Hand-over after the visit to the coatings laboratory.

They want a benchtop instrument for dynamic contact angle and surface tension by the Wilhelmy plate method. Their present readings suffer from draughts and uneven dipping. An instrument maker would build 40 a year for such laboratories. It is a mid-priced product: cost matters, but after steady readings.

**Measuring**
- Coated glass plates 20 mm wide, 0.5 mm thick and 47 mm long; up to 100 mN on the sensor, hanging weight included; 0.1 mN/m to be resolved.
- Plate and liquid move relative to each other at 0.1 to 100 mm/min, over at least 110 mm. At their furthest apart, at least 200 mm is free between the beaker's floor and the point from which the sample hangs.
- The liquid stands in an ordinary 200 mL beaker, 66 to 68 mm across and 90 mm high, and is held at temperature by the laboratory's circulator: 6 mm hose, up to 0.5 bar. Allow for 1 kg of liquid in all.
- The operator watches the plate from the front and both sides, in still air.

**Use and safety**
- A computer runs the test over a 9-pin RS-232 port. Height, zero and span are also set by hand, with the eyes on the sample.
- Nothing driven may press on a hand with more than 150 N (IEC 61010-1). Sample and beaker must not be driven into each other.
- The access door takes a 30 N push at its handle when fully open. People do this daily.
- Liquids get spilt; they must stay out of the electrics.

**Place**
- 300 mm wide, 500 mm deep with plugs in, 560 mm high, door shut, hoses and cables not counted. At most 50 kg: two people carry it.
- 100 V mains by an IEC C14 inlet, 60 W at most, switched from the front.

The maker is a precision sheet-metal and machining shop. There is no money for injection moulds, and one fitter builds each machine.

**Design reasoning**

**What 0.1 mN/m asks for**

1. **The force is tiny.** The plate's wetted perimeter is 2 × (20 + 0.5) = 41 mm, so 0.1 mN/m is 0.0041 mN. With about 3 g hanging, an acceleration of 1.4 mm/s² gives the same reading.

2. **The liquid moves and the sample hangs still.** Lowering the sensor towards a fixed beaker would lift less, but would put the drive's vibration straight into the reading. So a 100 mN load cell is fixed under a 12 mm steel crosshead, and a stage lifts the beaker. The cell gives 1 mV/V; on 5 V, 1 mN/m is 5 mV × 0.041/100 = 2 µV, which a 24-bit bridge converter can resolve. The cell has overload stops and a sheet shield.

**A lift that creeps without jerking**

3. **Load.** I estimate the stage, bath and beaker at 2.4 kg. With 1 kg of liquid that is 33 N. I take all of it as acting at the sample, 98 mm in front of the screw.

4. **Ball screw, 10 × 4, driven through 50:1.** A 0.72° stepping motor directly on the screw would move 8 µm a step: at 0.1 mm/min, one jerk every 4.8 s. A 25:1 gearhead and a 20:40 tooth belt make the step 4/(500 × 50) = 0.16 µm, ten a second. At 100 mm/min the motor turns at 1250 rpm.

5. **The motor stands beside the screw.** In line below it, the 95 mm geared motor and a 25 mm coupling would need 120 mm, where 71 mm lies between locknut and base plate. That raises the cabinet by about 50 mm, nearly all the height in hand. Instead it stands behind the column, with the belt under the cross bar.

6. **A slip clutch sets the force.** Every 10 mN m at the motor could become 0.01 × 50 × 2π × 0.9/0.004 = 707 N at the stage. A 0.03 N m clutch on the small pulley limits the screw's thrust to 0.03 × 2 × 2π × 0.9/0.004 = 85 N. One of 0.04 N m would allow 113 N, and with the stage's weight 146 N downward, so its spread could exceed 150 N. At 65% efficiency 61 N remains, against 33 N needed. The encoder sits on the screw's own end, so it sees a slip.

7. **Guides.** Two 16 mm hardened rods, 124 mm apart, carry 70 mm ball bushes. The 3.2 N m from the overhang lowers the stage at the sample by up to 0.018 mm, at the bottom of its travel, taking each rod as a simply supported 328 mm beam. Rods of 10 mm would give 6.5 times that. The 48 × 8 mm aluminium arm sees 33 × 82.5/512 = 5 MPa at the carriage.

8. **Stopping short of the sample.** The lift has 130 mm of travel, with an optical sensor at each end and solid stops 1 mm beyond. The full rise would drive the beaker into a hung plate, so a third sensor ends every rise 4.4 mm before the beaker's floor meets a 47 mm plate, whatever length is entered; the top 17 mm of travel is given up. For a longer sample the controller stops sooner: it counts the encoder up to a dip limit set from the length entered. The plate hangs on a 42 mm wire link, which leaves 113 mm of travel; a link of 52 mm would leave 103 mm, under the 110 mm asked for.

**A frame stiffer than its covers**

9. **Base and load frame.** A 20 mm steel base plate supplies low mass, about 15 kg. Four turned pillars raise a 12 mm cross bar; an aluminium channel column and the rods tie it to the crosshead. Hanging the lift on the sheet covers would save parts, but 1.5 mm sheet yields far more under a hand. Lid and side covers are still screwed to the frame, so nobody should lean on them during a run.

10. **Rolled plate stays rolled.** Facing the large plates costs time and adds nothing. Pillar seats are gauged from the base plate's underside, and chassis and side covers have upright slots for the thickness tolerance.

**Warm water next to a glass beaker**

11. **A closed jacket.** A beaker standing in an open bath is simpler, but 0.5 bar is 5 m of water: a kinked return would flood the chamber. So a clear well, 73 mm outside with a 1.5 mm wall, parts the circulating water from the beaker. Its 70 mm bore takes 68 mm glass. The beaker stands in a little still water that carries the heat, and lifts out.

12. **Pressure.** Inside the O-ring, 0.05 × π/4 × 116² = 528 N lifts the ring, 132 N on each of four M5 screws. The well's weakest place is its 3 mm floor: taken as simply supported, 1.24 × 0.05 × 35²/3² = 8 MPa. All four pieces are clear acrylic, joined by cement, screws and O-ring.

13. **Hoses.** Two 4 × 2.5 mm hoses hang in loops between bath and back panel, held at both ends. The narrow bore is the price of a light, tight loop.

**Seeing in, keeping draughts and spills out**

14. **One bent door.** A 5 mm acrylic sheet wraps the front and right side, with no post at the front corners; a 4 mm pane closes the left. Two pins carry the door, and the upper one sets its end float.

15. **Door stops.** Two buffers meet the open door's bend, with a lever of 28.6 mm about the pivot. At the handle's feet, 256 mm from the pivot, the 30 N push becomes 30 × 256/28.6/2 = 134 N on each; at its grip, up to 142 N. Both are screwed through the pane into metal brackets, so the pane is only squeezed.

16. **Spills.** Sponge strips seal deck to cross bar and close the side seams. The front rocker is a sealed type with a gasket.

**Power and hand control**

17. Mains passes a fused, filtered inlet and a two-pole rocker to a 24 V 1.5 A supply and a quiet 12 V linear one for the amplifier. Behind the frame, mains stays low on the left and the controller's signal leads on the right; in front, mains crosses under the deck to the rocker. A cabled jog box has three knobs and two toggles; the traverse lever springs back. Its commands act when pulled low, so a broken core means stop.

**Making 40 a year**

- Plates, covers, chassis: laser-cut, then milled or folded; painted, blackened or zinc plated.
- Column, posts, carriage, arm: milled 6061. Pillars and pins: turned.
- Bath: turned and milled acrylic. Door: laser-cut, bent hot and annealed.
- Jog box shells: sintered PA12, which needs no mould.
- Bought: screw, bushes, bearings, geared motor, clutch, encoder, load cell, supplies, fittings, beaker.

**Assembly and service**

1. Screw pillars, plinth and feet to the base plate.
2. Build the lift on its cross bar at the bench, with motor, sensors and amplifier; bolt it to the pillars.
3. Fit the chassis, then posts, back panel and leak-tested bath.
4. Lower the crosshead with its load cell on to rods, column and posts.
5. Fit the side covers; wire the front cover, slide it in low and draw it up; wire and close the rear panel.
6. Fit pane, stops, hoses, door and lid; hang the sample, plug in the jog box and calibrate.

One fitter can lift every piece; the heaviest is the 15 kg base plate.

For service, the rear panel comes off with six screws once the lid is removed, and exposes supplies and boards.

**Check against the brief**

| Target | Verdict |
|---|---|
| 100 mN | Met by the cell's range; clip and sample count towards it |
| 0.1 mN/m | To be tested. Noise allows it, but 0.01%/K of zero drift is 0.24 mN/m per kelvin: zero before each run. Within a slow run 0.4 K uses up the 0.1 mN/m, so the cell needs a temperature sensor to correct by, which the model lacks |
| 0.1 to 100 mm/min | Met by the gearing; smoothness to be tested |
| Travel | Met: the dip sensor leaves 78 + 35 = 113 mm, with or without a plate |
| Free height | Met: 240 mm from beaker floor to sensor hook, for 200 |
| Beaker, 1 kg of liquid | Met: the 70 mm bore takes 66 to 68 mm glass, and the lift has 61 N for 33 N |
| 0.5 bar, 6 mm hose | Met by calculation when cool, with 8 MPa in the well's floor for the 10 MPa advised; each bath is leak-tested. Heat weakens acrylic: the laboratory must name its highest temperature, and the floor be worked out for it. Flow through the 2.5 mm bore, and so the liquid's temperature, is to be tested; the thermocouple reads the jacket's water, not the test liquid |
| View, still air | View met; draughts to be tested, as gaps of 4.5 mm under the door, 8 mm above it and 13 mm between its return and the pane stay open, as do the arm's slot in the back panel and the probe's window in the crosshead. Soft lips must first close the door's three gaps |
| Computer and hand control | Met: 9-pin RS-232 socket; lever for height, knobs for zero and span |
| 150 N | To be tested: 85 + 33 = 118 N downward at 90% efficiency, so the clutch may slip up to a third too high |
| Beaker clear of sample | Met for the 47 mm plates asked for: the dip sensor ends every rise 4.4 mm short of them, whatever length is entered. A longer sample is safe only if its right length is entered |
| Door, 30 N daily | Missed for repeated use. I estimate 25 MPa in the bend: under breaking, but over the 10 to 15 MPa advised. The sheet must be 8 mm thick, for 25 × (5/8)² = 10 MPa; the door gets heavier, and its hinges, catch and stops have to be laid out anew. As the 25 MPa is an estimate, the strain in the new bend must be measured under the 30 N push. The model below still has the 5 mm door, and can't be released until the new one is in it |
| Spills | To be tested; the deck has no rim, and must get one that passes under the door. The jog box needs seals at its seam, knobs and toggles |
| Size | Met by the cabinet: 266 × 458 × 500 mm, over buffers, rocker and jog plug; mains and serial plugs have over 70 mm. The jog box lies beside it, 379 mm wide in all: ask the laboratory whether it counts towards the 300 |
| 50 kg | Met: 43 kg |
| 100 V, 60 W, C14, front switch | Met: the supplies deliver 38 W at most, and at 80% and 40% efficiency draw 36/0.8 + 2.4/0.4 = 51 W |
| Middle price | Not costed; parts and hours must be priced before release |

Also open: there is no emergency stop or door switch, so only the rocker cuts the drive; the maker's risk assessment must show if that will do. The screw has no bellows, and needs a splash guard at the arm's slot. Some plugs on the controller board are alike, and are kept apart only by their places. They must be keyed, as a swapped dip sensor could let the beaker hit the plate.

design.py (build123d, millimetres) builds the pieces and their assembly, and ends with product, the parts list, where each made piece names the folder of its shop programs. Its other words: bodies: what moves as one, the first standing still; joins: how the copies of a body hold; joints: a tree, each at 0 in the pose drawn; holds_by: the pair that keeps a setting, or hand, or load; stops: copies that meet at the end of a range; couples: gears, screws, belts and cables; cables: drawn only; order: each copy with the way it comes from, and how far; show: about six seconds of the product at work; slack: loose by nature, but captive; yearly: how many are made in a year; spec: the ratings, loads, sizes and flows of such a product; drives: what moves each axis; tools: tool points with their payload; unit: two parts of one bought reducer or screw. Part 1 of 4:

FILE: design.py
"""Benchtop dynamic contact angle and surface tension meter (Wilhelmy plate).

A sample hangs still from a load cell under the lid, and a ball screw lifts a beaker in a water bath up to it.
x runs to the right from the middle, y back from the lid's front, z up from the bench.
Frame plates and covers keep these x and y, and have z = 0 at their lower edge.
"""
import functools
import math

from build123d import *


# Metric fasteners
PITCH = {3: 0.5, 4: 0.7, 5: 0.8, 6: 1, 8: 1.25, 10: 1.5}
CLEARANCE = {3: 3.4, 4: 4.5, 5: 5.5, 6: 6.6, 10: 11}
CAP_HEAD = {3: 5.5, 4: 7, 5: 8.5, 6: 10}
COUNTERBORE = {4: (8, 4.4), 6: (11, 6.5)}
KEY = {3: 2.5, 4: 3, 5: 4, 6: 5}
CLINCH = {3: (4.2, 6.3, 1.5), 4: (5.4, 7.9, 2)}  # hole, body and height of self-clinching nuts
STANDOFF_HOLE, WASHER_M3, WASHER_M4 = 4.2, 0.5, 0.8
LEAD_IN, SET_PLAY = 0.5, 0.4  # the play is for parts that are aligned before their screws are tightened

# Cabinet
WIDTH, DEPTH, HEIGHT = 265, 420, 500
SHEET, BEND_R = 1.5, 1.5
BODY_X, FRONT_Y, SEAM_Y, REAR_SEAM_Y, REAR_Y, SEAM_GAP = 125, 1, 195, 377, 417, 0.5
COVER_Z, DECK_Z, COVER_TOP, FRONT_R = 33, 132.5, 496, 10
FRONT_SEAM, SEAM_STRIP = 1, (6, 1.6)  # the seam behind deck and front cover is shut by a sponge strip, squeezed by 37%
FRONT_END = SEAM_Y - FRONT_SEAM
DECK_T = 3  # it carries the door's lower pin
UNDER_X, UNDER_Y, RETURN_X = 111.5, 22, 105.5  # inner edges of the covers' flanges
COVER_SCREW_X, FRONT_SCREW_YS, SIDE_SCREW_Y = 118, (33, 183), 365
LID_Z, LID_R = 468.5, 8
LID_BOSSES, BOSS_D = [(x, y) for x in (-90, 90) for y in (50, 160)], 10
LID_SCREWS = [(x, 482) for x in (-60, 60)]
SWITCH_X, SWITCH_Z, SWITCH_CUT, SWITCH_TABS = 69, 104, (13.1, 19.4), (7, 10)
BEZEL, SWITCH_GASKET = (16, 23), (0.8, 0.65)  # the rocker lies under the deck's edge, so it is sealed; its gasket free and squeezed
REAR_SCREW_X, REAR_SCREW_ZS, REAR_SPACER = 113, (70, 260, 450), REAR_Y - REAR_SEAM_Y
PORT_Z, INLET_X, SERIAL_X, SOCKET_X = 90, -70, 25, 75
INLET_CUT, INLET_PITCH = (27.5, 32), 36  # IEC 60320 C14 inlet
SERIAL_SHELL, SERIAL_CUT, SERIAL_PITCH = (19.3, 10.7), (21, 12), 25  # 9-pin D-sub, IEC 60807-3 size 1, mounted from outside
JACK_THREAD, SOCKET_D = (2.84, 0.635), 16  # 4-40 UNC; 16 mm round socket
VENT, VENT_PITCH, VENT_COUNT, VENT_ZS = (4, 40), 12, 15, (160, 410)

# Base
BASE_X, BASE_FRONT, BASE_REAR, BASE_T, BASE_R = 122, 4, 413, 20, 8
BASE_Z = COVER_Z + SHEET
BASE_TOP = BASE_Z + BASE_T
BASE_NOTCH_X, BASE_NOTCH_YS = 103, [(190, 210), (371, 391)]  # room for the side covers' flanges
PLINTH_X, PLINTH_FRONT, PLINTH_REAR, PLINTH_Z = 111, 13, 407, 20
FEET = [(x, y) for x in (-92, 92) for y in (53, 368)]
FOOT_D, FOOT_H, FOOT_STUD = 36, 11, 52
FOOT_SPACER = 15  # brings the lock nut below the plinth's rim, where a spanner reaches it
EARTHS, LUG_T, LUG_L = [(-92, 400), (-20, 365), (30, 110)], 0.8, 16  # for the inlet, the rear panel and the front cover
STUD_ZS, STUD_FLANGE, STUD_L = (120, 104), 0.8, 10  # earth studs inside the rear panel and the front cover
MAINS_X, MAINS_BUNDLE, MAINS_CLIP_YS, CLIP_REACH = -68, 6, (115, 200), 9
SERVICE_LOOP = (20, 95, 35, 80)  # x and y between which the rocker's cores lie slack on the base plate
PILLARS = [(x, y) for y in (157, 290) for x in (-94, 94)]
PILLAR_D, PILLAR_NECK, NECK_H, PILLAR_PLAY = 20, 10, 9, 0.1
PILLAR_SEAT = 1.5  # its floor is gauged from the underside, like the covers, so the plate's thickness doesn't count
PLATE_SLOT = 3  # base plate and cross bar keep their rolled thickness, so chassis and side covers are screwed to the frame through upright slots
PILLAR_TAPS = (6, 15), (5, 13)  # size and depth, below and above

# Load frame
BAR_X, BAR_FRONT, BAR_REAR, BAR_Z, PLATE_T = 105, 147, 308, 134, 12
BAR_TOP, PILLAR_L = BAR_Z + PLATE_T, BAR_Z - BASE_TOP + PILLAR_SEAT
BOLT_WASHER = 3
# A sponge strip in a rebate under the bar seals it to the deck. The front cover slides in low and its screws draw it up, which squeezes
# the strip by a third; the deck may lie 1 higher or lower. Two more strips dam the top of the bar behind the back panel
SPONGE, REBATE_H, REBATE_END, COVER_DROP, SILL_Y = (4, 6), 2.5, 6, 2.5, 184
DECK_NOTCH_X, DECK_NOTCH_Y = BAR_X - SPONGE[0], BAR_FRONT + SPONGE[0]
HEAD_FRONT, HEAD_REAR, HEAD_Z, HEAD_EAR = 30, 236, 474, (127, 58)
HEAD_TOP = HEAD_Z + PLATE_T
BOSS_H = HEIGHT - SHEET - HEAD_TOP
PROBE_WINDOW = (-3, 68, 117, 167)  # the probe rises into it, whichever way its guard points
CHAMBER_X, POST_X, POST_IN, PANEL_Y = 114, BAR_X, 96, 178
POST_Y = 187
POST_TOP_X, POST_REAR_X, POST_REAR_ZS, DRIVER_HOLE = 106, 110, (230, 400), 5
SLOT_X, SLOT_TOP = 27, 325
PANEL_GAP, PANEL_SCREW_X, PANEL_SCREW_ZS = 0.3, 101, (175, 313, 451)
GROMMET_Z, PROBE_GROMMET_X, CELL_GROMMET_X, GROMMET_HOLE, PLUG_HOLE = 446, 59, -76, 7, 14
GLAND_PLATE, GLAND_SCREWS = (-86, -58, 437, 455), [(-62, 441), (-62, 451)]
COLUMN_X, COLUMN_FRONT, COLUMN_WEB, COLUMN_REAR = 38, 200, 218, 230
COLUMN_SCREWS = [(x, y) for x in (-32.5, 32.5) for y in (207, 223)]
DOWELS, DOWEL_D, DOWEL_L = [(-15, 224), (15, 224)], 4, 16
ROD_X, ROD_Y, ROD_D, ROD_SEAT, ROD_TAP = 62, 203, 16, 6, (6, 13)
RODS = [(-ROD_X, ROD_Y), (ROD_X, ROD_Y)]
ROD_L = HEAD_Z - BAR_TOP + 2 * ROD_SEAT

# Lift
STROKE, RISE, OVERRUN = 130, 52, 1
DIP = 35  # the dip sensor is set once, at the works: it stops the beaker's floor 4.4 under the standard sample
DROP = STROKE - RISE
SCREW_Y, SCREW_D, LEAD = 198, 10, 4
THREAD_Z, THREAD_TOP, SCREW_END, SCREW_TOP = 162, 363, 108, 396
JOURNAL, TOP_JOURNAL, PULLEY_BORE, SHAFT_FLAT = 8, 6, 6, 2.5
FIXED_BEARING, FLOAT_BEARING = (8, 12.5, 22, 7), (6, 10.2, 19, 6)  # bore, inner ring, outside, width: 708A and 626
HOUSING_W, HOUSING_D, HOUSING_FLANGE, HOUSING_LIP, RETAINER_T = 34, 28, 4.7, 18, 3
HOUSING_PITCH, HOUSING_FIT, SPACER_D, SPACER_BORE, SPACER_H = 26, HOUSING_D - 0.03, 11.5, JOURNAL + 0.1, 5
BEARING_PROUD = 0.3  # the pair stands proud of its housing, so the retainer clamps it at any width in tolerance
RETAINER_Z, HOUSING_SEAT = BAR_TOP + HOUSING_FLANGE + BEARING_PROUD, 2 * FIXED_BEARING[3] - BEARING_PROUD
BEARING_Z = RETAINER_Z - 2 * FIXED_BEARING[3]
LOCKNUT_W, LOCKNUT_H = 14, 6.5
LOCKNUT_Z = BEARING_Z - SPACER_H - LOCKNUT_H
BLOCK_X, BLOCK_FRONT, BLOCK_Z, BLOCK_T, BLOCK_SCREW_X = 24, 184, 364, 12, 15
FLOAT_Z, FLOAT_PLAY, FLOAT_SEAT = BLOCK_Z + BLOCK_T - FLOAT_BEARING[3], 0.3, FLOAT_BEARING[2] - 0.02
STAGE_Z, ARM_X, ARM_FRONT, ARM_T, ARM_HOLE = 244, 24, 28, 8, 18
CARRIAGE_FRONT, CARRIAGE_WEB, CARRIAGE_NOSE, CARRIAGE_REAR, CARRIAGE_H, LOBE = 182.5, 197, 214.5, 223.5, 50, 20
CARRIAGE_TOP = STAGE_Z + CARRIAGE_H
ARM_SCREWS = [(x, y) for x in (-18, 18) for y in (189, 208)]
NUT_D, NUT_L, NUT_FLANGE, NUT_FLATS, NUT_T, NUT_PCD = 26, 24, 46, 28, 10, 36  # SFK1004
NUT_HOLES = [(NUT_PCD / 2 * math.cos(math.radians(a)), NUT_PCD / 2 * math.sin(math.radians(a))) for a in (30, 150, 210, 330)]
BUSH_D, BUSH_L, BUSH_FLANGE, BUSH_T, BUSH_PCD = 28, 70, 37, 6, 38  # LMK16LUU
BUSH_HOLES = [(BUSH_PCD / 2 * math.cos(math.radians(a)), BUSH_PCD / 2 * math.sin(math.radians(a))) for a in (45, 135, 225, 315)]
BUSH_TOP = CARRIAGE_TOP + BUSH_T
NUT_SEAT, BUSH_SEATS = NUT_D + SET_PLAY, (BUSH_D + SET_PLAY, BUSH_D)  # the right bush locates; the left one and the nut are set to it
BUFFER_H = BUSH_TOP - BUSH_L - DROP - OVERRUN - BAR_TOP
COLLAR_Z, COLLAR_H = BUSH_TOP + RISE + OVERRUN, 12

# Drive
BELT_PITCH, BELT_W, BELT_Z, MOTOR_TEETH, SCREW_TEETH, GEAR_RATIO = 2, 6, 117.5, 20, 40, 25
MOTOR_Y = SCREW_Y + 75.7  # centre distance of the 212 mm belt
MOTOR_W, MOTOR_PILOT, MOTOR_PITCH, GEARHEAD_L, MOTOR_L = 42, 22, 31, 48, 47  # NEMA 17 face
MOTOR_WINDOW, MOTOR_PLATE, MOTOR_SLOTS, MOTOR_SLOT, MOTOR_TRAVEL = (46, 54), (76, 48, 5), (62, 24), 5, 5
PULLEY_Z, PULLEY_HUB = BELT_Z - 8.5, 7
CLUTCH_D, CLUTCH_L = 20, 19
ENCODER_Z, ENCODER_D, ENCODER_H, ENCODER_EAR, ENCODER_SCREWS = BLOCK_Z + BLOCK_T, 30, 14, 2, [(-19, 0), (19, 0)]
ENCODER_PLUG, HUB_D, HUB_SCREW_H = (11.5, 4), 14, ENCODER_H + 3
FLAG_Z, FLAG_FRONT, FLAG_REAR, FLAG_SCREW_YS = 269, 185, 249, (190, 216)
FLAG_BELOW, FLAG_ABOVE = 15, 25  # 40 long: it needs 23 to stay in the dip sensor's beam, set at its lowest, up to the collars
FLAG_X = ROD_X + LOBE
LIMIT_X, LIMIT_Y, LIMIT_PITCH, LIMIT_BASE = FLAG_X + SHEET / 2, 255, 19, 3
LIMIT_ZS, LIMIT_SLOT = (FLAG_Z - FLAG_BELOW - DROP, FLAG_Z + FLAG_ABOVE + DIP, FLAG_Z + FLAG_ABOVE + RISE), 10  # lower, dip and upper sensor
STRIP_XS, STRIP_Z, STRIP_TOP, STRIP_SCREWS = (12, 100), 160, 360, [(22, 275), (22, 325)]

# Bath
SAMPLE_Y = 100
BATH_D, BATH_BORE, BATH_FLOOR, BATH_WALL_H, BATH_RING, BATH_SPIGOT = 140, 110, 16, 82, 10, 1.2
REGISTER_D, REGISTER_H, REGISTER_LEAD_IN = 113, 1.6, 0.3  # a cast tube's bore strays by millimetres, so the bottom's spigot sits in a turned register
SPIGOT_D = REGISTER_D - 0.2
RING_Z = STAGE_Z + BATH_FLOOR + BATH_WALL_H
RING_TOP = RING_Z + BATH_RING
RING_PCD = 128
RING_HOLES = [(RING_PCD / 2 * math.cos(math.radians(a)), RING_PCD / 2 * math.sin(math.radians(a))) for a in (45, 135, 225, 315)]
BATH_SCREWS = [(x, y) for x in (-16, 16) for y in (-48, 48)]
BATH_CENTRE = (6, 13)  # a blind hole in the underside
SEAL, SEAL_GROOVE = (114, 2), (113.2, 118.8, 1.5)  # O-ring 114 x 2
BEAKER_D, BEAKER_H, BEAKER_WALL, BEAKER_SEAT, BEAKER_Z = 67, 90, 1.6, 70, 276  # 200 mL beaker, 66 to 68 as blown
FLARE_H, FLARE_ANGLE, SPOUT_D, SPOUT_H, SPOUT_ANGLE, SPOUT_TURN = 18, 15, 13, 12, 40, 10
# The jacket is closed, and rated 0.5 bar: a thin clear well, cemented into the ring, lies between the circulator's water and the beaker. The beaker stands on
# its floor, centred by its flare, in 10 mL of still water that carries the heat. A shut return only stops the flow, and puts 190 N on the well's shoulder
JACKET_BAR, WELL_WALL, WELL_FLOOR, WELL_RS, WELL_LAP, CEMENT_GAP = 0.5, 1.5, 3, (8, 10), 6, 0.1
WELL_D, WELL_Z = BEAKER_SEAT + 2 * WELL_WALL, BEAKER_Z - WELL_FLOOR
WELL_H = RING_Z + WELL_LAP - WELL_Z
LIQUID_Z = 309
PORTS, PORT_THREAD, PORT_PITCH, PORT_DRILL = [(180, 268), (150, 320)], 9.73, 0.907, 8.8  # feed and return: direction and height; G1/8
FITTING_D, FITTING_H, FITTING_AXIS, FITTING_TURNS = 12, 11.5, 5.5, (110, -90)  # swivel elbows, with the feed's outlet turned up and the return's down
# The circulator plugs into two unions in the pane, behind the lid's skirt; 0.1 bar drives 0.25 L/min. From these, two clear hoses run down the corner of pane and
# post to a clip, and hang between bath and back panel in loops of 185 and 180, fast at both ends. To touch sample or link they would need over 250
HOSE_D, HOSE_BORE, HOSE_GRIP, OUTLET_D, OUTLET_L, HOSE_SOCKET, SUPPLY_HOSE = 4, 2.5, 0.2, 8.5, 17, 11, 6
UNION_YS, UNION_Z, UNION_THREAD, UNION_FLATS, UNION_L, UNION_AXIS, UNION_LEAN = (163, 141), 463, 12, 14, 15, 9.5, 30  # feed and return; M12 x 1
CORNER_CLIP_REACH, BATH_CLIP, BATH_CLIP_TAP, LOOP_Z, ARCH = 8, (123, 308), (3, 8.5), 232, (153, 334)  # clip and arch on the bath: direction and height
PROBE_AT, PROBE_D, PROBE_TIP, PROBE_HOLE = (19, 39), 3.2, 264, 6
PROBE_BUSH = (6.3, 2.8)  # outside and bore of a silicone sleeve, squeezed 20% between hole and sheath
SLEEVE_Z, GUARD_Z, GUARD_R, GUARD_ANGLE, GUARD_RUN = 363, 405, 40, 35, 16

# Force head
# 1 mV/V on 5 V is 2 uV for each mN/m on the sample's 41 mm, against 17 nV of noise in the converter: 0.01 mN/m
CELL_Z, CELL_XS, CELL_W, CELL_SCREWS = 460, (-66, 12), 14, [(-58, 0), (-18, 0)]
PAD_XS, PAD_W, PAD_DEPTH = (-60, 6), 20, 0.5  # milled and left bare under the crosshead
CELL_TOP = HEAD_Z + PAD_DEPTH
TIP_D, TIP_Z, TIP_COLLAR, STOP_GAP = 4, 459, (8, 466, 468), 0.3
SIGNAL_LEAD, CELL_LEAD_Z, LEAD_CLIP_BORE = 2.4, 470.5, 2.2
CELL_CLIP, PROBE_CLIP = (-80, 118), (84, 135)  # where a clip under the crosshead squeezes each lead
LEAD_CLIP_SCREWS = [(x - CLIP_REACH, y) for x, y in (CELL_CLIP, PROBE_CLIP)]
SHIELD_T, SHIELD_Z, SHIELD_XS, SHIELD_Y, SHIELD_FLANGE, HOOK_SLOT = 1, 456, (-72, 25), 12, 24, (12, 5)
SHIELD_SCREWS = [(x, y) for x in (-58, -8) for y in (-19.5, 19.5)]
HOOK_WIRE, HOOK_R, HOOK_Z, HOOK_TOP, HOOK_SWEEP = 1, 4, 443, 465, 255
LINK_WIRE, LINK_R, LINK_SPAN, LINK_SWEEP = 0.6, 2.5, 42, 275
CLIP_WIRE, CLIP_HOOK_R, CLIP_HOOK_SWEEP, CLIP_HEAD = 0.8, 2.5, 245, (1.8, 0.6)
LINK_Z = HOOK_Z - HOOK_R + HOOK_WIRE / 2 + LINK_WIRE / 2 - LINK_R
CLIP_HOOK_Z = LINK_Z - LINK_SPAN - LINK_R + LINK_WIRE / 2 + CLIP_WIRE / 2 - CLIP_HOOK_R
CLIP_T, CLIP_R, CLIP_W, CLIP_BACK, CLIP_Z, CLIP_JAW, CLIP_LIP = 0.3, 1.2, 9, 7, 380, 19, 3
SAMPLE, SAMPLE_Z = (20, 0.5, 47), 317

# Door and pane
DOOR_T, DOOR_R, DOOR_FRONT, DOOR_RETURN, DOOR_WING, DOOR_Z, DOOR_H = 5, 5, 8, 48, 176.5, 137, 329
DOOR_OPEN, PANE_T = 112.5, 4
PIVOT, PIVOT_D, PIVOT_PLAY, PIVOT_LEAD_IN, PIVOT_FLANGE, PIVOT_FLATS = (-119, 44.5), 5, 0.06, 0.3, (10, 3), 8
# Two buffers stop the open door at its bend. Each is screwed through the pane into a metal bracket, so the pane is only squeezed, by 2 MPa. 30 N at the handle put
# 134 N on each and shorten it by 2, which keeps the hinge blocks off the pane; the annealed door then bears 18 MPa beside them and 25 in the bend
STOP_Y, STOP_ZS, STOP_D, STOP_H, STOP_PLATE, STOP_STUD = 72, (148, 461), 10, 15, 1.5, 10
TO_DOME = Vector(STOP_D / 2 - CHAMBER_X - PANE_T - STOP_H, STOP_Y) - Vector(PIVOT)
TO_BEND, DOME_TO_BEND = Vector(DOOR_T + DOOR_R - CHAMBER_X, DOOR_FRONT + DOOR_T + DOOR_R) - Vector(PIVOT), STOP_D / 2 + DOOR_T + DOOR_R
DOOR_MOST = 360 - TO_BEND.get_angle(TO_DOME) - math.degrees(math.acos((TO_DOME.length ** 2 + TO_BEND.length ** 2 - DOME_TO_BEND ** 2) / (2 * TO_DOME.length * TO_BEND.length)))
HINGE_T, HINGE_FRONT, HINGE_REAR, HINGE_H, HINGE_SCREW_YS = 10, 23.5, 49, 20, (28.5, 38)
HINGE_ZS = (DECK_Z + PIVOT_FLANGE[1], 443.5)
# The door stands on the deck and the upper pin hangs in the frame. So the pin is screwed down until the door has its end float, and is locked by a nut;
# it sets 4 each way, for the deck's height and the rolled thickness of cross bar and crosshead
DOOR_FLOAT, PIN_PROUD, PIN_SLOT = 1, 8, 1.5
LOWER_PIN, LOWER_THREAD, UPPER_PIN, UPPER_THREAD = 6.5, (5, 9, 3.8, 1.6), 8, (8, PLATE_T, 6.2, 2.5)  # threads: size, length, core, relief
UPPER_SHOULDER = HINGE_ZS[1] + HINGE_H + DOOR_FLOAT - HEAD_TOP
LATCH_Z, HANDLE_Y, HANDLE_L, HANDLE_W, HANDLE_OUT, HANDLE_BAR, HANDLE_PITCH, HANDLE_BEVEL = 300, 151, 90, 14, 15, 5.5, 76, 0.8
CATCH, CATCH_SCREW_Y, CATCH_PITCH, CATCH_TRAVEL = (9, 22, 25), 155, 14, 2
KEEPER, KEEPER_RELIEF, KEEPER_SCREW_X, KEEPER_PITCH = (21, 5, 26), 2, 109.5, 16
DOOR_NOTCH = (6, 32)
PANE_FRONT, PANE_TOP, PANE_POST_ZS, PANE_HEAD_YS, PANE_HOLE, PANE_SLOT = 61, 488, (200, 420), (72, 150), 4, 2
BRACKET_YS, BRACKET_WS, BRACKET_HS, BRACKET_SCREW = (50, 76), (7, 19.5), (23, 13), (-100.5, 63)
STOP_BRACKET_W, STOP_BRACKET_HS, STOP_BRACKET_SCREW = 12, (17, 10), (BRACKET_SCREW[0], STOP_Y)  # it hangs behind the lid's skirt

# Electronics
CHASSIS_X, CHASSIS_TOP, CHASSIS_FOOT, CHASSIS_SCREW_X, CHASSIS_FOOT_Y = 105, 290, 332, 98, 323
CHASSIS_FACE = BAR_REAR + SHEET
CHASSIS_GROMMET = (40, 168)
SUPPLY_AT, SUPPLY, SUPPLY_PITCH = (-49, 124), (82, 99, 30), 55
ANALOGUE_AT, ANALOGUE, ANALOGUE_PITCH = (-64, 240), (51, 62, 28), 39
DRIVER_AT, DRIVER, DRIVER_PITCH = (48, 98), (85, 45, 20), 70
BOARD_T, BOARD_R, BOARD_HOLE, STANDOFF_H = 1.6, 2, 3.2, 8
CONTROLLER_AT, CONTROLLER, CONTROLLER_HOLES = (35, 235), (100, 80), (90, 70)
CONTROLLER_PLUGS = {"amplifier": (-30, 32), "encoder": (-13, 32), "upper limit": (1, 32), "dip limit": (14, 32), "lower limit": (27, 32),
                    "jog box": (-26, -32), "serial": (-4, -32), "driver": (13, -32), "24 V": (30, -32)}
AMPLIFIER_Z, AMPLIFIER, AMPLIFIER_HOLES = 420, (70, 56), (60, 46)
AMPLIFIER_PLUGS = {"12 V": (16, -21), "controller": (-10, -21), "bridge": (14, 21), "probe": (-14, 21)}

# Jog box
JOG_AT, JOG, JOG_SEAM, JOG_WALL, JOG_R, JOG_DRAFT = (198, 132), (95, 158, 34), 17, 3, 5, 3
JOG_BOSSES, JOG_CABLE_X, JOG_BUSH_D, JOG_NICK_Y = (78, 140), 8, 10, 41
JOG_CABLE = 7
# A saddle screwed to the lower shell grips the cable's sheath: its bore squeezes it by 9%, and two ribs by 20%
CORD_Y, CORD_PITCH, CORD_W, CORD_H, CORD_BORE, CORD_RIB, CORD_RIB_YS = 66, 14, 7, 6, 6.4, (5.6, 1), (-1.5, 1.5)
CORD_SCREWS = [(JOG_CABLE_X + s * CORD_PITCH / 2, CORD_Y) for s in (-1, 1)]
JOG_FEET, JOG_FOOT, JOG_FOOT_SEAT = (60, 120), (10, 1.5), 0.5
KNOBS, TOGGLES = [(-25, 57), (25, 57), (25, 12)], [(-25, 12), (0, -40)]
POT_BUSH, POT_SHAFT, KNOB_D, KNOB_H, KNOB_LIFT, KNOB_TURN = 7, 6, 15, 17, 4.5, 120  # the knobs' set screws face the rear
TOGGLE_BUSH, TOGGLE_PIVOT = 6, 0.5
JOG_BOARD_Y, JOG_BOARD_Z, JOG_BOARD, JOG_BOARD_HOLES = -13, 11, (80, 36), (72, 28)
JOG_PLUGS = {"cable": (8, -1), "span": (-14, 12), "coarse": (16, 12), "fine": (28, 3), "mode": (-25, 2), "traverse": (0, -12)}

UP, DOWN, RIGHT, LEFT, BACK, FRONT = (0, 0, 1), (0, 0, -1), (1, 0, 0), (-1, 0, 0), (0, 1, 0), (0, -1, 0)
STANDING, HANGING = (Align.CENTER, Align.CENTER, Align.MIN), (Align.CENTER, Align.CENTER, Align.MAX)
SIDES = (-1, 1)


# ---------------------------------------------------------------- features

def on(normal, points):
    """Places on a face that looks along normal; holes and screws go in against it."""
    return [Location(Plane(p, x_dir=BACK if normal[0] else RIGHT, z_dir=normal)) for p in points]


def level(z, points, normal=UP, about=(0, 0)):
    """Places at height z."""
    return on(normal, [(about[0] + x, about[1] + y, z) for x, y in points])


def upright(y, points, normal):
    """Places (x, z) on a wall across the cabinet."""
    return on(normal, [(x, y, z) for x, z in points])


def corners(a, b, about=(0, 0)):
    return [(about[0] + i * a / 2, about[1] + j * b / 2) for i in SIDES for j in SIDES]


def span(u0, u1, v0, v1, radius=0, mode=Mode.ADD):
    """A rectangle of the open sketch, by its edges."""
    with Locations(((u0 + u1) / 2, (v0 + v1) / 2)):
        if radius:
            RectangleRounded(abs(u1 - u0), abs(v1 - v0), radius, mode=mode)
        else:
            Rectangle(abs(u1 - u0), abs(v1 - v0), mode=mode)


def slab(x0, x1, y0, y1, z0, z1, mode=Mode.ADD):
    """A block of the open part, by its faces."""
    with Locations(((x0 + x1) / 2, (y0 + y1) / 2, (z0 + z1) / 2)):
        Box(abs(x1 - x0), abs(y1 - y0), abs(z1 - z0), mode=mode)


def rod(d, z0, z1, mode=Mode.ADD):
    with Locations((0, 0, z0)):
        Cylinder(d / 2, z1 - z0, align=STANDING, mode=mode)


def turned(*outline):
    """A full revolve of (diameter, z) points about z."""
    with BuildSketch(Plane.XZ) as half:
        Polygon(*[(d / 2, z) for d, z in outline], align=None)
    revolve(half.sketch, Axis.Z)


def drilled(places, d, depth):
    with Locations(*places):
        Cylinder(d / 2, depth, align=HANGING, mode=Mode.SUBTRACT)


def sunk(places, d, mouth):
    """A 90 degree countersink."""
    with Locations(*places):
        Cone(d / 2, mouth / 2, (mouth - d) / 2, align=HANGING, mode=Mode.SUBTRACT)


def seat(places, d, depth):
    """A bore that locates, with its lead-in."""
    drilled(places, d, depth)
    sunk(places, d, d + 2 * LEAD_IN)


def tapped(places, size, depth):
    """A blind thread, drilled three pitches deeper."""
    drilled(places, size, depth)
    drilled(places, size - PITCH[size], depth + 3 * PITCH[size])


def counterbored(places, size, depth):
    drilled(places, CLEARANCE[size], depth)
    drilled(places, *COUNTERBORE[size])


def countersunk(places, size, depth):
    drilled(places, CLEARANCE[size], depth)
    sunk(places, CLEARANCE[size], 2.24 * size)


def bent(points, thickness=SHEET, radius=BEND_R, plane=Plane.XY):
    """The section of a bent sheet, from the corners of its middle line and its inside radius."""
    with BuildSketch(plane) as section:
        with BuildLine():
            FilletPolyline(*points, radius=radius + thickness / 2)
        trace(line_width=thickness)
    return section.sketch


def eye(start, way, radius, sweep):
    """The arcs of a wire's hook: a crank of 60 degrees, then the eye, centred on the stem. way: -1 down, 1 up."""
    crank = JernArc(start, (0, way), radius, -60 * way)
    JernArc(crank @ 1, crank % 1, radius, sweep * way)


def wire_along(path, d):
    with BuildSketch(Plane(path @ 0, z_dir=path % 0)) as section:
        Circle(d / 2)
    sweep(section.sketch, path=path)


# ---------------------------------------------------------------- base and load frame

def make_base_plate():
    with BuildPart() as plate:
        with BuildSketch() as outline:
            span(-BASE_X, BASE_X, BASE_FRONT, BASE_REAR, BASE_R)
            for s in SIDES:
                for notch in BASE_NOTCH_YS:
                    span(s * BASE_NOTCH_X, s * (BASE_X + 10), *notch, 4, Mode.SUBTRACT)
        extrude(amount=BASE_T)
        drilled(level(BASE_T, FEET), 10, BASE_T)  # M10
        counterbored(level(0, PILLARS, DOWN), 6, BASE_T)
        seat(level(BASE_T, PILLARS), PILLAR_D, PILLAR_SEAT)
        tapped(level(0, [(s * COVER_SCREW_X, y) for s in SIDES for y in (*FRONT_SCREW_YS, SIDE_SCREW_Y)], DOWN), 4, 10)
        tapped(level(BASE_T, EARTHS + [(s * CHASSIS_SCREW_X, CHASSIS_FOOT_Y) for s in SIDES] + [(MAINS_X - CLIP_REACH, y) for y in MAINS_CLIP_YS]), 4, 10)
    return plate.part


def make_plinth():
    """A tray, open side down, under the base plate."""
    top, x, front, rear = BASE_Z - PLINTH_Z - SHEET / 2, PLINTH_X - SHEET / 2, PLINTH_FRONT + SHEET / 2, PLINTH_REAR - SHEET / 2
    corner = SHEET + BEND_R
    with BuildPart() as tray:
        across = bent([(-x, 0), (-x, top), (x, top), (x, 0)], plane=Plane.XZ.offset(-PLINTH_FRONT - corner - SEAM_GAP))
        extrude(across, -(PLINTH_REAR - PLINTH_FRONT - 2 * (corner + SEAM_GAP)))
        along = bent([(front, 0), (front, top), (rear, top), (rear, 0)], plane=Plane.YZ)
        extrude(along, PLINTH_X - corner - SEAM_GAP, both=True)
        drilled(level(top + SHEET / 2, FEET), CLEARANCE[10], SHEET)
    return tray.part


def make_pillar():
    length, d = PILLAR_L, PILLAR_D - PILLAR_PLAY
    with BuildPart() as pillar:
        turned((0, 0), (d - 1, 0), (d, 0.5), (d, length - NECK_H - 0.5), (d - 1, length - NECK_H), (PILLAR_NECK, length - NECK_H), (PILLAR_NECK, length), (0, length))
        tapped(level(0, [(0, 0)], DOWN), *PILLAR_TAPS[0])
        tapped(level(length, [(0, 0)]), *PILLAR_TAPS[1])
    return pillar.part


def rebate_runs():
    """The middle lines of the rebate under the cross bar's front and sides; they run out past its corners."""
    x, y = DECK_NOTCH_X + REBATE_END / 2, DECK_NOTCH_Y - REBATE_END / 2
    return [((-x - REBATE_END, y), (x + REBATE_END, y)), *[((s * x, y - REBATE_END), (s * x, SEAM_Y)) for s in SIDES]]


def make_cross_bar():
    """The lower crosshead. Its front edge stands in the chamber; the rest carries the lift."""
    with BuildPart() as bar:
        with BuildSketch():
            span(-BAR_X, BAR_X, BAR_FRONT, BAR_REAR, 1)
            with Locations((0, MOTOR_Y)):
                RectangleRounded(*MOTOR_WINDOW, 4, mode=Mode.SUBTRACT)
            with Locations(corners(*MOTOR_SLOTS, (0, MOTOR_Y))):
                SlotCenterToCenter(MOTOR_TRAVEL, MOTOR_SLOT, rotation=90, mode=Mode.SUBTRACT)
        extrude(amount=PLATE_T)
        with BuildSketch():
            for start, end in rebate_runs():
                SlotCenterPoint((Vector(start) + Vector(end)) / 2, end, REBATE_END)
        extrude(amount=REBATE_H, mode=Mode.SUBTRACT)
        drilled(level(PLATE_T, PILLARS + COLUMN_SCREWS), CLEARANCE[5], PLATE_T)
        drilled(level(PLATE_T, RODS), CLEARANCE[6], PLATE_T)
        seat(level(PLATE_T, RODS), ROD_D, ROD_SEAT)
        seat(level(PLATE_T, [(0, SCREW_Y)]), HOUSING_D, PLATE_T)
        drilled(level(PLATE_T, DOWELS), DOWEL_D, PLATE_T)
        tapped(level(PLATE_T, corners(HOUSING_PITCH, HOUSING_PITCH, (0, SCREW_Y))), 3, 9)
        for s in SIDES:
            tapped(on((s, 0, 0), [(s * BAR_X, POST_Y, PLATE_T / 2)]), 4, 13)
        tapped(upright(BAR_REAR, [(s * CHASSIS_SCREW_X, PLATE_T / 2) for s in SIDES], BACK), 4, 9)
    return bar.part


def make_column():
    """The black channel behind the screw; origin under the screw."""
    length = HEAD_Z - BAR_TOP
    local = lambda points: [(x, y - SCREW_Y) for x, y in points]
    rear = lambda points: upright(COLUMN_REAR - SCREW_Y, [(x, z - BAR_TOP) for x, z in points], BACK)
    with BuildPart() as column:
        with BuildSketch():
            span(-COLUMN_X, COLUMN_X, COLUMN_FRONT - SCREW_Y, COLUMN_REAR - SCREW_Y)
            span(-SLOT_X, SLOT_X, 0, COLUMN_WEB - SCREW_Y, mode=Mode.SUBTRACT)
        extrude(amount=length)
        tapped(level(0, local(COLUMN_SCREWS), DOWN) + level(length, local(COLUMN_SCREWS)), 5, 12)
        drilled(level(0, local(DOWELS), DOWN), DOWEL_D, 10)
        drilled(rear([(s * BLOCK_SCREW_X, BLOCK_Z + BLOCK_T / 2) for s in SIDES]), CLEARANCE[4], COLUMN_REAR - COLUMN_WEB)
        tapped(rear(STRIP_SCREWS), 4, 8)
        tapped(rear(corners(*AMPLIFIER_HOLES, (0, AMPLIFIER_Z))), 3, 7.5)
    return column.part


def make_guide_rod():
    """Hardened and ground shafting, 16 h6."""
    with BuildPart() as guide:
        turned((0, 0), (ROD_D - 2, 0), (ROD_D, 1), (ROD_D, ROD_L - 1), (ROD_D - 2, ROD_L), (0, ROD_L))
        tapped(level(0, [(0, 0)], DOWN) + level(ROD_L, [(0, 0)]), *ROD_TAP)
    return guide.part


def make_crosshead():
    """The roof of the chamber: it ties rods, column and posts, and carries the load cell and the door's upper pin."""
    with BuildPart() as head:
        with BuildSketch() as outline:
            span(-CHAMBER_X, CHAMBER_X, HEAD_FRONT, SEAM_Y - SEAM_GAP)
            span(-POST_IN, POST_IN, HEAD_FRONT, HEAD_REAR)
            span(-HEAD_EAR[0], 0, HEAD_FRONT, HEAD_EAR[1])
            fillet(outline.vertices(), 2)
            span(*PROBE_WINDOW, 8, Mode.SUBTRACT)
        extrude(amount=PLATE_T)
        drilled(level(PLATE_T, COLUMN_SCREWS + [(s * POST_TOP_X, POST_Y) for s in SIDES]), CLEARANCE[5], PLATE_T)
        drilled(level(PLATE_T, RODS), CLEARANCE[6], PLATE_T)
        seat(level(0, RODS, DOWN), ROD_D, ROD_SEAT)
        drilled(level(PLATE_T, [*LID_BOSSES, STOP_BRACKET_SCREW]), CLEARANCE[4], PLATE_T)
        drilled(level(PLATE_T, [PIVOT]), UPPER_THREAD[0], PLATE_T)  # M8
        with BuildSketch():
            SlotCenterPoint((sum(PAD_XS) / 2, SAMPLE_Y), (PAD_XS[1], SAMPLE_Y), PAD_W)
        extrude(amount=PAD_DEPTH, mode=Mode.SUBTRACT)
        drilled(level(PLATE_T, CELL_SCREWS, about=(0, SAMPLE_Y)), CLEARANCE[3], PLATE_T)
        tapped(level(0, SHIELD_SCREWS, DOWN, (0, SAMPLE_Y)) + level(0, LEAD_CLIP_SCREWS, DOWN), 3, 7)
        tapped(on(LEFT, [(-CHAMBER_X, y, PLATE_T / 2) for y in PANE_HEAD_YS]), 3, 8)
    return head.part


def post(s):
    """A corner post on side s, rebated for the back panel and notched over the cross bar; origin at its outer front corner."""
    length, deep = HEAD_Z - BAR_Z, SEAM_Y - PANEL_Y
    x = lambda cabinet: s * (cabinet - CHAMBER_X)
    with BuildPart() as bar:
        with BuildSketch():
            span(x(POST_IN), 0, 0, deep)
            span(x(POST_IN), x(POST_X), 0, SHEET, mode=Mode.SUBTRACT)
        extrude(amount=length)
        slab(x(POST_IN), x(POST_X), 0, deep, 0, PLATE_T, Mode.SUBTRACT)
        countersunk(on((s, 0, 0), [(0, POST_Y - PANEL_Y, PLATE_T / 2)]), 4, CHAMBER_X - POST_X)
        tapped(level(length, [(x(POST_TOP_X), POST_Y - PANEL_Y)]), 5, 12)
        tapped(upright(SHEET, [(x(PANEL_SCREW_X), z - BAR_Z) for z in PANEL_SCREW_ZS], FRONT), 3, 8)
        tapped(upright(deep, [(x(POST_REAR_X), z - BAR_Z) for z in POST_REAR_ZS], BACK), 3, 8)
        if s > 0:
            tapped(upright(0, [(x(KEEPER_SCREW_X), LATCH_Z + k * KEEPER_PITCH / 2 - BAR_Z) for k in SIDES], FRONT), 3, 8.5)
        else:
            tapped(on(LEFT, [(0, POST_Y - PANEL_Y, z - BAR_Z) for z in PANE_POST_ZS]), 3, 8)
    return bar.part


def make_right_post():
    return post(1)


def make_left_post():
    return post(-1)


# ---------------------------------------------------------------- lift

def make_bearing_housing():
    """Holds the pair of angular contact bearings; z = 0 is the underside of its flange."""
    with BuildPart() as housing:
        turned((0, -PLATE_T), (HOUSING_FIT - 1, -PLATE_T), (HOUSING_FIT, 0.5 - PLATE_T), (HOUSING_FIT, 0), (0, 0))
        with BuildSketch():
            RectangleRounded(HOUSING_W, HOUSING_W, 3)
        extrude(amount=HOUSING_FLANGE)
        drilled(level(HOUSING_FLANGE, [(0, 0)]), HOUSING_LIP, HOUSING_FLANGE + PLATE_T)
        seat(level(HOUSING_FLANGE, [(0, 0)]), FIXED_BEARING[2], HOUSING_SEAT)
        drilled(level(HOUSING_FLANGE, corners(HOUSING_PITCH, HOUSING_PITCH)), CLEARANCE[3], HOUSING_FLANGE)
    return housing.part


def make_bearing_retainer():
    with BuildPart() as retainer:
        with BuildSketch():
            RectangleRounded(HOUSING_W, HOUSING_W, 3)
            Circle(HOUSING_LIP / 2, mode=Mode.SUBTRACT)
        extrude(amount=RETAINER_T)
        countersunk(level(RETAINER_T, corners(HOUSING_PITCH, HOUSING_PITCH)), 3, RETAINER_T)
    return retainer.part


def make_bearing_spacer():
    with BuildPart() as spacer:
        turned((SPACER_BORE, 0), (SPACER_D, 0), (SPACER_D, SPACER_H), (SPACER_BORE, SPACER_H))
    return spacer.part


def make_top_block():
    """The 626 is pressed into it, and the screw's end floats in the bearing. The encoder stands on top."""
    with BuildPart() as block:
        with BuildSketch() as outline:
            span(-BLOCK_X, BLOCK_X, BLOCK_FRONT - SCREW_Y, COLUMN_WEB - SCREW_Y)
            chamfer(outline.vertices().group_by(Axis.Y)[0], 8)
        extrude(amount=BLOCK_T)
        drilled(level(BLOCK_T, [(0, 0)]), FLOAT_BEARING[2] - 3, BLOCK_T)
        seat(level(BLOCK_T, [(0, 0)]), FLOAT_SEAT, FLOAT_BEARING[3])
        tapped(level(BLOCK_T, ENCODER_SCREWS), 3, 7.5)
        tapped(upright(COLUMN_WEB - SCREW_Y, [(s * BLOCK_SCREW_X, BLOCK_T / 2) for s in SIDES], BACK), 4, 10)
    return block.part


def make_carriage():
    """A nose for the ball nut and a lobe for each ball bush; the column's legs pass between them."""
    front = CARRIAGE_FRONT - SCREW_Y
    rods = [(x, y - SCREW_Y) for x, y in RODS]
    with BuildPart() as carriage:
        with BuildSketch() as outline:
            span(-FLAG_X, FLAG_X, front, CARRIAGE_WEB - SCREW_Y)
            span(-ARM_X, ARM_X, front, CARRIAGE_NOSE - SCREW_Y)
            for x, _ in rods:
                span(x - LOBE, x + LOBE, front, CARRIAGE_REAR - SCREW_Y)
            inside = outline.vertices().group_by(Axis.Y)[1]
            fillet(outline.vertices() - inside, 2)
            fillet(outline.vertices().filter_by_position(Axis.Y, CARRIAGE_WEB - SCREW_Y - 0.1, CARRIAGE_WEB - SCREW_Y + 0.1), 7)
        extrude(amount=CARRIAGE_H)
        for place, d in zip([(0, 0), *rods], (NUT_SEAT, *BUSH_SEATS)):
            seat(level(CARRIAGE_H, [place]), d, CARRIAGE_H)
        tapped(level(CARRIAGE_H, NUT_HOLES + [(x + u, y + v) for x, y in rods for u, v in BUSH_HOLES]), 4, 12)
        tapped(level(0, ARM_SCREWS, DOWN, (0, -SCREW_Y)), 4, 10.5)
        tapped(on(RIGHT, [(FLAG_X, y - SCREW_Y, FLAG_Z - STAGE_Z) for y in FLAG_SCREW_YS]), 3, 8)
    return carriage.part


def make_stage_arm():
    """Reaches through the slot and carries the bath; origin under the sample."""
    with BuildPart() as arm:
        with BuildSketch():
            span(-ARM_X, ARM_X, ARM_FRONT - SAMPLE_Y, CARRIAGE_NOSE - SAMPLE_Y, 4)
        extrude(amount=ARM_T)
        drilled(level(ARM_T, [(0, SCREW_Y - SAMPLE_Y)]), ARM_HOLE, ARM_T)
        counterbored(level(0, BATH_SCREWS, DOWN) + level(0, ARM_SCREWS, DOWN, (0, -SAMPLE_Y)), 4, ARM_T)
    return arm.part


def make_motor_plate():
    """Slides under the cross bar to tension the belt."""
    length, width, t = MOTOR_PLATE
    with BuildPart() as plate:
        with BuildSketch():
            RectangleRounded(length, width, 4)
        extrude(amount=t)
        seat(level(t, [(0, 0)]), MOTOR_PILOT, t)
        drilled(level(t, corners(MOTOR_PITCH, MOTOR_PITCH)), CLEARANCE[3], t)
        drilled(level(t, corners(*MOTOR_SLOTS)), 4, t)  # M4
    return plate.part


def make_switch_strip():
    web, foot, face = COLUMN_X + SHEET / 2, COLUMN_REAR + SHEET / 2, LIMIT_Y + SHEET / 2
    with BuildPart() as strip:
        extrude(bent([(STRIP_XS[0], foot), (web, foot), (web, face), (STRIP_XS[1], face)]), STRIP_TOP - STRIP_Z, dir=UP)
        drilled(upright(COLUMN_REAR, [(x, z - STRIP_Z) for x, z in STRIP_SCREWS], FRONT), CLEARANCE[4], SHEET)
        with BuildSketch(Plane.XZ.offset(-LIMIT_Y)):
            with Locations([(LIMIT_X + s * LIMIT_PITCH / 2, z - STRIP_Z) for z in LIMIT_ZS for s in SIDES]):
                SlotCenterToCenter(LIMIT_SLOT, CLEARANCE[3], rotation=90)
        extrude(amount=-SHEET, mode=Mode.SUBTRACT)
    return strip.part


def make_flag():
    with BuildPart() as flag:
        with BuildSketch():
            span(0, FLAG_REAR - FLAG_FRONT, -FLAG_BELOW, FLAG_ABOVE, 1.5)
            with Locations([(y - FLAG_FRONT, 0) for y in FLAG_SCREW_YS]):
                Circle(CLEARANCE[3] / 2, mode=Mode.SUBTRACT)
        extrude(amount=SHEET)
    return flag.part


# ---------------------------------------------------------------- bath

def make_bath_bottom():
    with BuildPart() as disc:
        rod(BATH_D, 0, BATH_FLOOR)
        rod(SPIGOT_D, BATH_FLOOR, BATH_FLOOR + BATH_SPIGOT)  # centres the tube
        tapped(level(0, BATH_SCREWS, DOWN), 4, 10)
        drilled(level(0, [(0, 0)], DOWN), *BATH_CENTRE)
    return disc.part


def on_bath(points, z0=0):
    """Places (direction, height) on the bath's outer wall; their x runs round it."""
    return [Rot(0, 0, angle) * on(RIGHT, [(BATH_D / 2, 0, z - z0)])[0] for angle, z in points]


def make_bath_tube():
    with BuildPart() as tube:
        turned((BATH_BORE, REGISTER_H), (REGISTER_D, REGISTER_H), (REGISTER_D, REGISTER_LEAD_IN), (REGISTER_D + 2 * REGISTER_LEAD_IN, 0),
               (BATH_D, 0), (BATH_D, BATH_WALL_H), (BATH_BORE, BATH_WALL_H))
        tapped(level(BATH_WALL_H, RING_HOLES), 5, 16)
        drilled(on_bath(PORTS, STAGE_Z + BATH_FLOOR), PORT_THREAD, 17)
        tapped(on_bath([BATH_CLIP], STAGE_Z + BATH_FLOOR), *BATH_CLIP_TAP)
    return tube.part

def make_bath_ring():
    with BuildPart() as ring:
        rod(BATH_D, 0, BATH_RING)
        seat(level(BATH_RING, [(0, 0)]), BEAKER_SEAT, BATH_RING)
        seat(level(0, [(0, 0)], DOWN), WELL_D + CEMENT_GAP, WELL_LAP)
        with BuildSketch():
            Circle(SEAL_GROOVE[1] / 2)
            Circle(SEAL_GROOVE[0] / 2, mode=Mode.SUBTRACT)
        extrude(amount=SEAL_GROOVE[2], mode=Mode.SUBTRACT)
        drilled(level(BATH_RING, RING_HOLES), CLEARANCE[5], BATH_RING)
        drilled(level(BATH_RING, [PROBE_AT]), PROBE_HOLE, BATH_RING)
    return ring.part


def make_bath_well():
    """The jacket's inner wall; it follows the beaker's shape."""
    with BuildPart() as well:
        with BuildSketch(Plane.XZ) as half:
            Polygon((0, 0), (WELL_D / 2, 0), (WELL_D / 2, WELL_H), (BEAKER_SEAT / 2, WELL_H), (BEAKER_SEAT / 2, WELL_FLOOR), (0, WELL_FLOOR), align=None)
            for z, radius in zip((WELL_FLOOR, 0), WELL_RS):
                fillet(half.vertices().filter_by_position(Axis.Y, z - 0.1, z + 0.1).sort_by(Axis.X)[-1], radius)
        revolve(axis=Axis.Z)
    return well.part


# ---------------------------------------------------------------- force head

def make_sensor_shield():
    """A hat section with closed ends; the load cell's cable leaves over the low left end, and the flanges stop short of the probe's window."""
    t, high = SHIELD_T, HEAD_Z - SHIELD_Z
    wall, (left, right), corner = SHIELD_Y - t / 2, SHIELD_XS, 2 * t + 0.3
    with BuildPart() as shield:
        hat = [(-SHIELD_FLANGE, high - t / 2), (-wall, high - t / 2), (-wall, t / 2), (wall, t / 2), (wall, high - t / 2), (SHIELD_FLANGE, high - t / 2)]
        extrude(bent(hat, t, t, Plane.YZ.offset(left + corner)), right - left - 2 * corner, dir=RIGHT)
        slab(PROBE_WINDOW[0], right, -SHIELD_FLANGE, SHIELD_FLANGE, high - 3 * t, high, Mode.SUBTRACT)
        ends = [(left + t / 2, high - 7), (left + t / 2, t / 2), (right - t / 2, t / 2), (right - t / 2, high - 1)]
        extrude(bent(ends, t, t, Plane.XZ), SHIELD_Y - corner, both=True)
        with BuildSketch():
            SlotOverall(*HOOK_SLOT)
        extrude(amount=t, mode=Mode.SUBTRACT)
        drilled(level(high, SHIELD_SCREWS), CLEARANCE[3], t)
    return shield.part


def make_sensor_hook():
    """Origin in the middle of its eye, as for the link and the clip's hook."""
    neck = HOOK_R * math.sqrt(3)
    with BuildPart() as hook:
        with BuildLine(Plane.XZ) as path:
            Line((0, HOOK_TOP - HOOK_Z), (0, neck))
            eye((0, neck), -1, HOOK_R, HOOK_SWEEP)
        wire_along(path.wire(), HOOK_WIRE)
    return hook.part


def make_wire_link():
    neck = LINK_R * math.sqrt(3)
    with BuildPart() as link:
        with BuildLine(Plane.XZ) as path:
            eye((0, -neck), 1, LINK_R, LINK_SWEEP)
            Line((0, -neck), (0, neck - LINK_SPAN))
            eye((0, neck - LINK_SPAN), -1, LINK_R, LINK_SWEEP)
        wire_along(path.wire(), LINK_WIRE)
    return link.part


def make_clip_hook():
    """Its head carries the clip."""
    neck, under = CLIP_HOOK_R * math.sqrt(3), CLIP_Z - CLIP_T - CLIP_HOOK_Z
    with BuildPart() as hook:
        with BuildLine(Plane.XZ) as path:
            Line((0, under), (0, -neck))
            eye((0, -neck), 1, CLIP_HOOK_R, CLIP_HOOK_SWEEP)
        wire_along(path.wire(), CLIP_WIRE)
        rod(CLIP_HEAD[0], under - CLIP_HEAD[1], under)
    return hook.part


def make_sample_clip():
    """Spring jaws, flared at the mouth. Each is bent 3 degrees further than it sits, and presses with about 1.3 N on any thin plate."""
    back, jaw, top = CLIP_BACK / 2, SAMPLE[1] / 2, -CLIP_T / 2
    half = [(back, top), (back, -CLIP_JAW / 2), (jaw - 0.06, -CLIP_JAW), (jaw + 1.5, -CLIP_JAW - CLIP_LIP)]
    with BuildPart() as clip:
        extrude(bent([(-y, z) for y, z in half[::-1]] + half, CLIP_T, CLIP_R, Plane.YZ), CLIP_W / 2, both=True)
        drilled(level(0, [(0, 0)]), CLIP_WIRE + 0.2, CLIP_T)
    return clip.part


# ---------------------------------------------------------------- covers

def under_flange(s, y0, y1):
    """The flange on side s that is screwed under the base plate."""
    wall = s * (BODY_X - SHEET / 2)
    extrude(bent([(wall, 10), (wall, SHEET / 2), (s * UNDER_X, SHEET / 2)], plane=Plane.XZ.offset(-y0)), y1 - y0, dir=BACK)


def make_front_cover():
    wall, front, rear, turn = BODY_X - SHEET / 2, FRONT_Y + SHEET / 2, FRONT_END, SHEET + BEND_R
    with BuildPart() as cover:
        extrude(bent([(-wall, rear), (-wall, front), (wall, front), (wall, rear)], radius=FRONT_R - SHEET), DECK_Z - DECK_T - COVER_Z, dir=UP)
        slab(-BODY_X, BODY_X, UNDER_Y - SHEET, rear, 0, turn + 1, Mode.SUBTRACT)  # leaves a relief before each flange
        for s in SIDES:
            under_flange(s, UNDER_Y, rear)
        drilled(level(0, [(s * COVER_SCREW_X, y) for s in SIDES for y in FRONT_SCREW_YS], DOWN), CLEARANCE[4], SHEET)
        with BuildSketch(Plane.XZ.offset(-FRONT_Y)):
            with Locations((SWITCH_X, SWITCH_Z - COVER_Z)):
                Rectangle(*SWITCH_CUT)
        extrude(amount=-SHEET, mode=Mode.SUBTRACT)
    return cover.part


def make_deck():
    """Welded on to the front cover, and ground flush."""
    with BuildPart() as deck:
        with BuildSketch() as outline:
            span(-BODY_X, BODY_X, FRONT_Y, FRONT_END)
            fillet(outline.vertices().group_by(Axis.Y)[0], FRONT_R)
            span(-DECK_NOTCH_X, DECK_NOTCH_X, DECK_NOTCH_Y, SEAM_Y + 10, 3, Mode.SUBTRACT)
        extrude(amount=DECK_T)
        drilled(level(DECK_T, [PIVOT]), CLEARANCE[LOWER_THREAD[0]], DECK_T)
        drilled(level(DECK_T, [BRACKET_SCREW]), CLEARANCE[4], DECK_T)
    return deck.part


def side_cover(s):
    wall, front, rear, turn = s * (BODY_X - SHEET / 2), SEAM_Y + SHEET / 2, REAR_SEAM_Y - SHEET / 2, SHEET + BEND_R + 0.3
    with BuildPart() as cover:
        section = bent([(s * RETURN_X, front), (wall, front), (wall, rear), (s * RETURN_X, rear)], plane=Plane.XY.offset(turn))
        extrude(section, COVER_TOP - COVER_Z - turn, dir=UP)
        under_flange(s, SEAM_Y + turn, REAR_SEAM_Y - turn)
        drilled(level(0, [(s * COVER_SCREW_X, SIDE_SCREW_Y)], DOWN), CLEARANCE[4], SHEET)
        with BuildSketch(Plane.XZ.offset(-SEAM_Y)):
            with Locations([(s * POST_REAR_X, z - COVER_Z) for z in POST_REAR_ZS]):
                SlotCenterToCenter(PLATE_SLOT, CLEARANCE[3], rotation=90)
        extrude(amount=-SHEET, mode=Mode.SUBTRACT)
        drilled(upright(REAR_SEAM_Y, [(s * REAR_SCREW_X, z - COVER_Z) for z in REAR_SCREW_ZS], BACK), CLINCH[4][0], SHEET)
        drilled(upright(REAR_SEAM_Y, [(s * POST_REAR_X, z - COVER_Z) for z in POST_REAR_ZS], BACK), DRIVER_HOLE, SHEET)  # a driver reaches the front flange's screws
    return cover.part


def make_right_cover():
    return side_cover(1)


def make_left_cover():
    return side_cover(-1)


def make_back_panel():
    """The chamber's back wall. It lies flat, with its y as the cabinet's z."""
    with BuildPart() as panel:
        with BuildSketch():
            span(PANEL_GAP - POST_X, POST_X - PANEL_GAP, BAR_TOP + PANEL_GAP, HEAD_Z - PANEL_GAP)
            span(-SLOT_X, SLOT_X, BAR_Z, SLOT_TOP, 2, Mode.SUBTRACT)
        extrude(amount=SHEET)
        drilled(level(SHEET, [(s * PANEL_SCREW_X, z) for s in SIDES for z in PANEL_SCREW_ZS]), CLEARANCE[3], SHEET)
        drilled(level(SHEET, [(PROBE_GROMMET_X, GROMMET_Z)]), GROMMET_HOLE, SHEET)
        drilled(level(SHEET, [(CELL_GROMMET_X, GROMMET_Z)]), PLUG_HOLE, SHEET)
        drilled(level(SHEET, GLAND_SCREWS), CLINCH[3][0], SHEET)
    return panel.part


def make_lead_plate():
    """Closes the hole through which the load cell's plug is passed."""
    x0, x1, z0, z1 = GLAND_PLATE
    with BuildPart() as plate:
        with BuildSketch():
            span(x0 - CELL_GROMMET_X, x1 - CELL_GROMMET_X, z0 - GROMMET_Z, z1 - GROMMET_Z, 3)
            Circle(GROMMET_HOLE / 2, mode=Mode.SUBTRACT)
        extrude(amount=SHEET)
        drilled(level(SHEET, GLAND_SCREWS, about=(-CELL_GROMMET_X, -GROMMET_Z)), CLEARANCE[3], SHEET)
    return plate.part


def make_rear_panel():
    """Its wings come round to the side covers, on which it stands by six spacers."""
    wall, rear, seam = BODY_X - SHEET / 2, REAR_Y + SHEET / 2, REAR_SEAM_Y + SEAM_GAP
    holes = lambda points: upright(REAR_Y, [(x, z - COVER_Z) for x, z in points], FRONT)
    with BuildPart() as panel:
        extrude(bent([(-wall, seam), (-wall, rear), (wall, rear), (wall, seam)]), COVER_TOP - COVER_Z, dir=UP)
        with BuildSketch(Plane.XZ.offset(-REAR_Y)):
            with Locations([(0, z - COVER_Z) for z in VENT_ZS]), GridLocations(VENT_PITCH, 0, VENT_COUNT, 1):
                SlotOverall(VENT[1], VENT[0], rotation=90)
            with Locations((INLET_X, PORT_Z - COVER_Z)):
                RectangleRounded(*INLET_CUT, 2)
            with Locations((SERIAL_X, PORT_Z - COVER_Z)):
                RectangleRounded(*SERIAL_CUT, 2)
                SlotCenterToCenter(SERIAL_PITCH, CLEARANCE[3])
        extrude(amount=-SHEET, mode=Mode.SUBTRACT)
        drilled(holes([(SOCKET_X, PORT_Z)]), SOCKET_D + 0.2, SHEET)
        drilled(holes([(INLET_X + s * INLET_PITCH / 2, PORT_Z) for s in SIDES]), CLEARANCE[3], SHEET)
        drilled(holes([(s * REAR_SCREW_X, z) for s in SIDES for z in REAR_SCREW_ZS]), CLEARANCE[4], SHEET)
        drilled(holes(LID_SCREWS), CLINCH[4][0], SHEET)
    return panel.part


def make_lid_top():
    """The top with the rear skirt; welded to the front skirt and ground flush."""
    top, rear = HEIGHT - LID_Z - SHEET / 2, DEPTH - SHEET / 2
    with BuildPart() as lid:
        extrude(bent([(0, top), (rear, top), (rear, 0)], plane=Plane.YZ), WIDTH / 2, both=True)
        fillet(lid.edges().filter_by(Axis.Z).group_by(Axis.Y)[0], LID_R)
        for s in SIDES:  # the rear skirt folds down between the side skirts
            slab(s * (WIDTH / 2 - SHEET - 0.1), s * WIDTH, DEPTH - SHEET - BEND_R, DEPTH, 0, HEIGHT, Mode.SUBTRACT)
        drilled(upright(DEPTH, [(x, z - LID_Z) for x, z in LID_SCREWS], BACK), CLEARANCE[4], SHEET)
    return lid.part


def make_lid_skirt():
    wall, front, rear = (WIDTH - SHEET) / 2, SHEET / 2, DEPTH
    with BuildPart() as skirt:
        extrude(bent([(-wall, rear), (-wall, front), (wall, front), (wall, rear)], radius=LID_R - SHEET), HEIGHT - SHEET - LID_Z, dir=UP)
    return skirt.part


def make_lid_boss():
    """Tapped M4 and welded under the lid's top."""
    with BuildPart() as boss:
        turned((4, 0), (BOSS_D, 0), (BOSS_D, BOSS_H), (4, BOSS_H))
    return boss.part


def unit_holes():
    """(x, z) of the screws of the 24 V supply, the analogue supply and the driver."""
    return ([(SUPPLY_AT[0], SUPPLY_AT[1] + s * SUPPLY_PITCH / 2) for s in SIDES] + [(ANALOGUE_AT[0], ANALOGUE_AT[1] + s * ANALOGUE_PITCH / 2) for s in SIDES]
            + [(DRIVER_AT[0] + s * DRIVER_PITCH / 2, DRIVER_AT[1]) for s in SIDES])
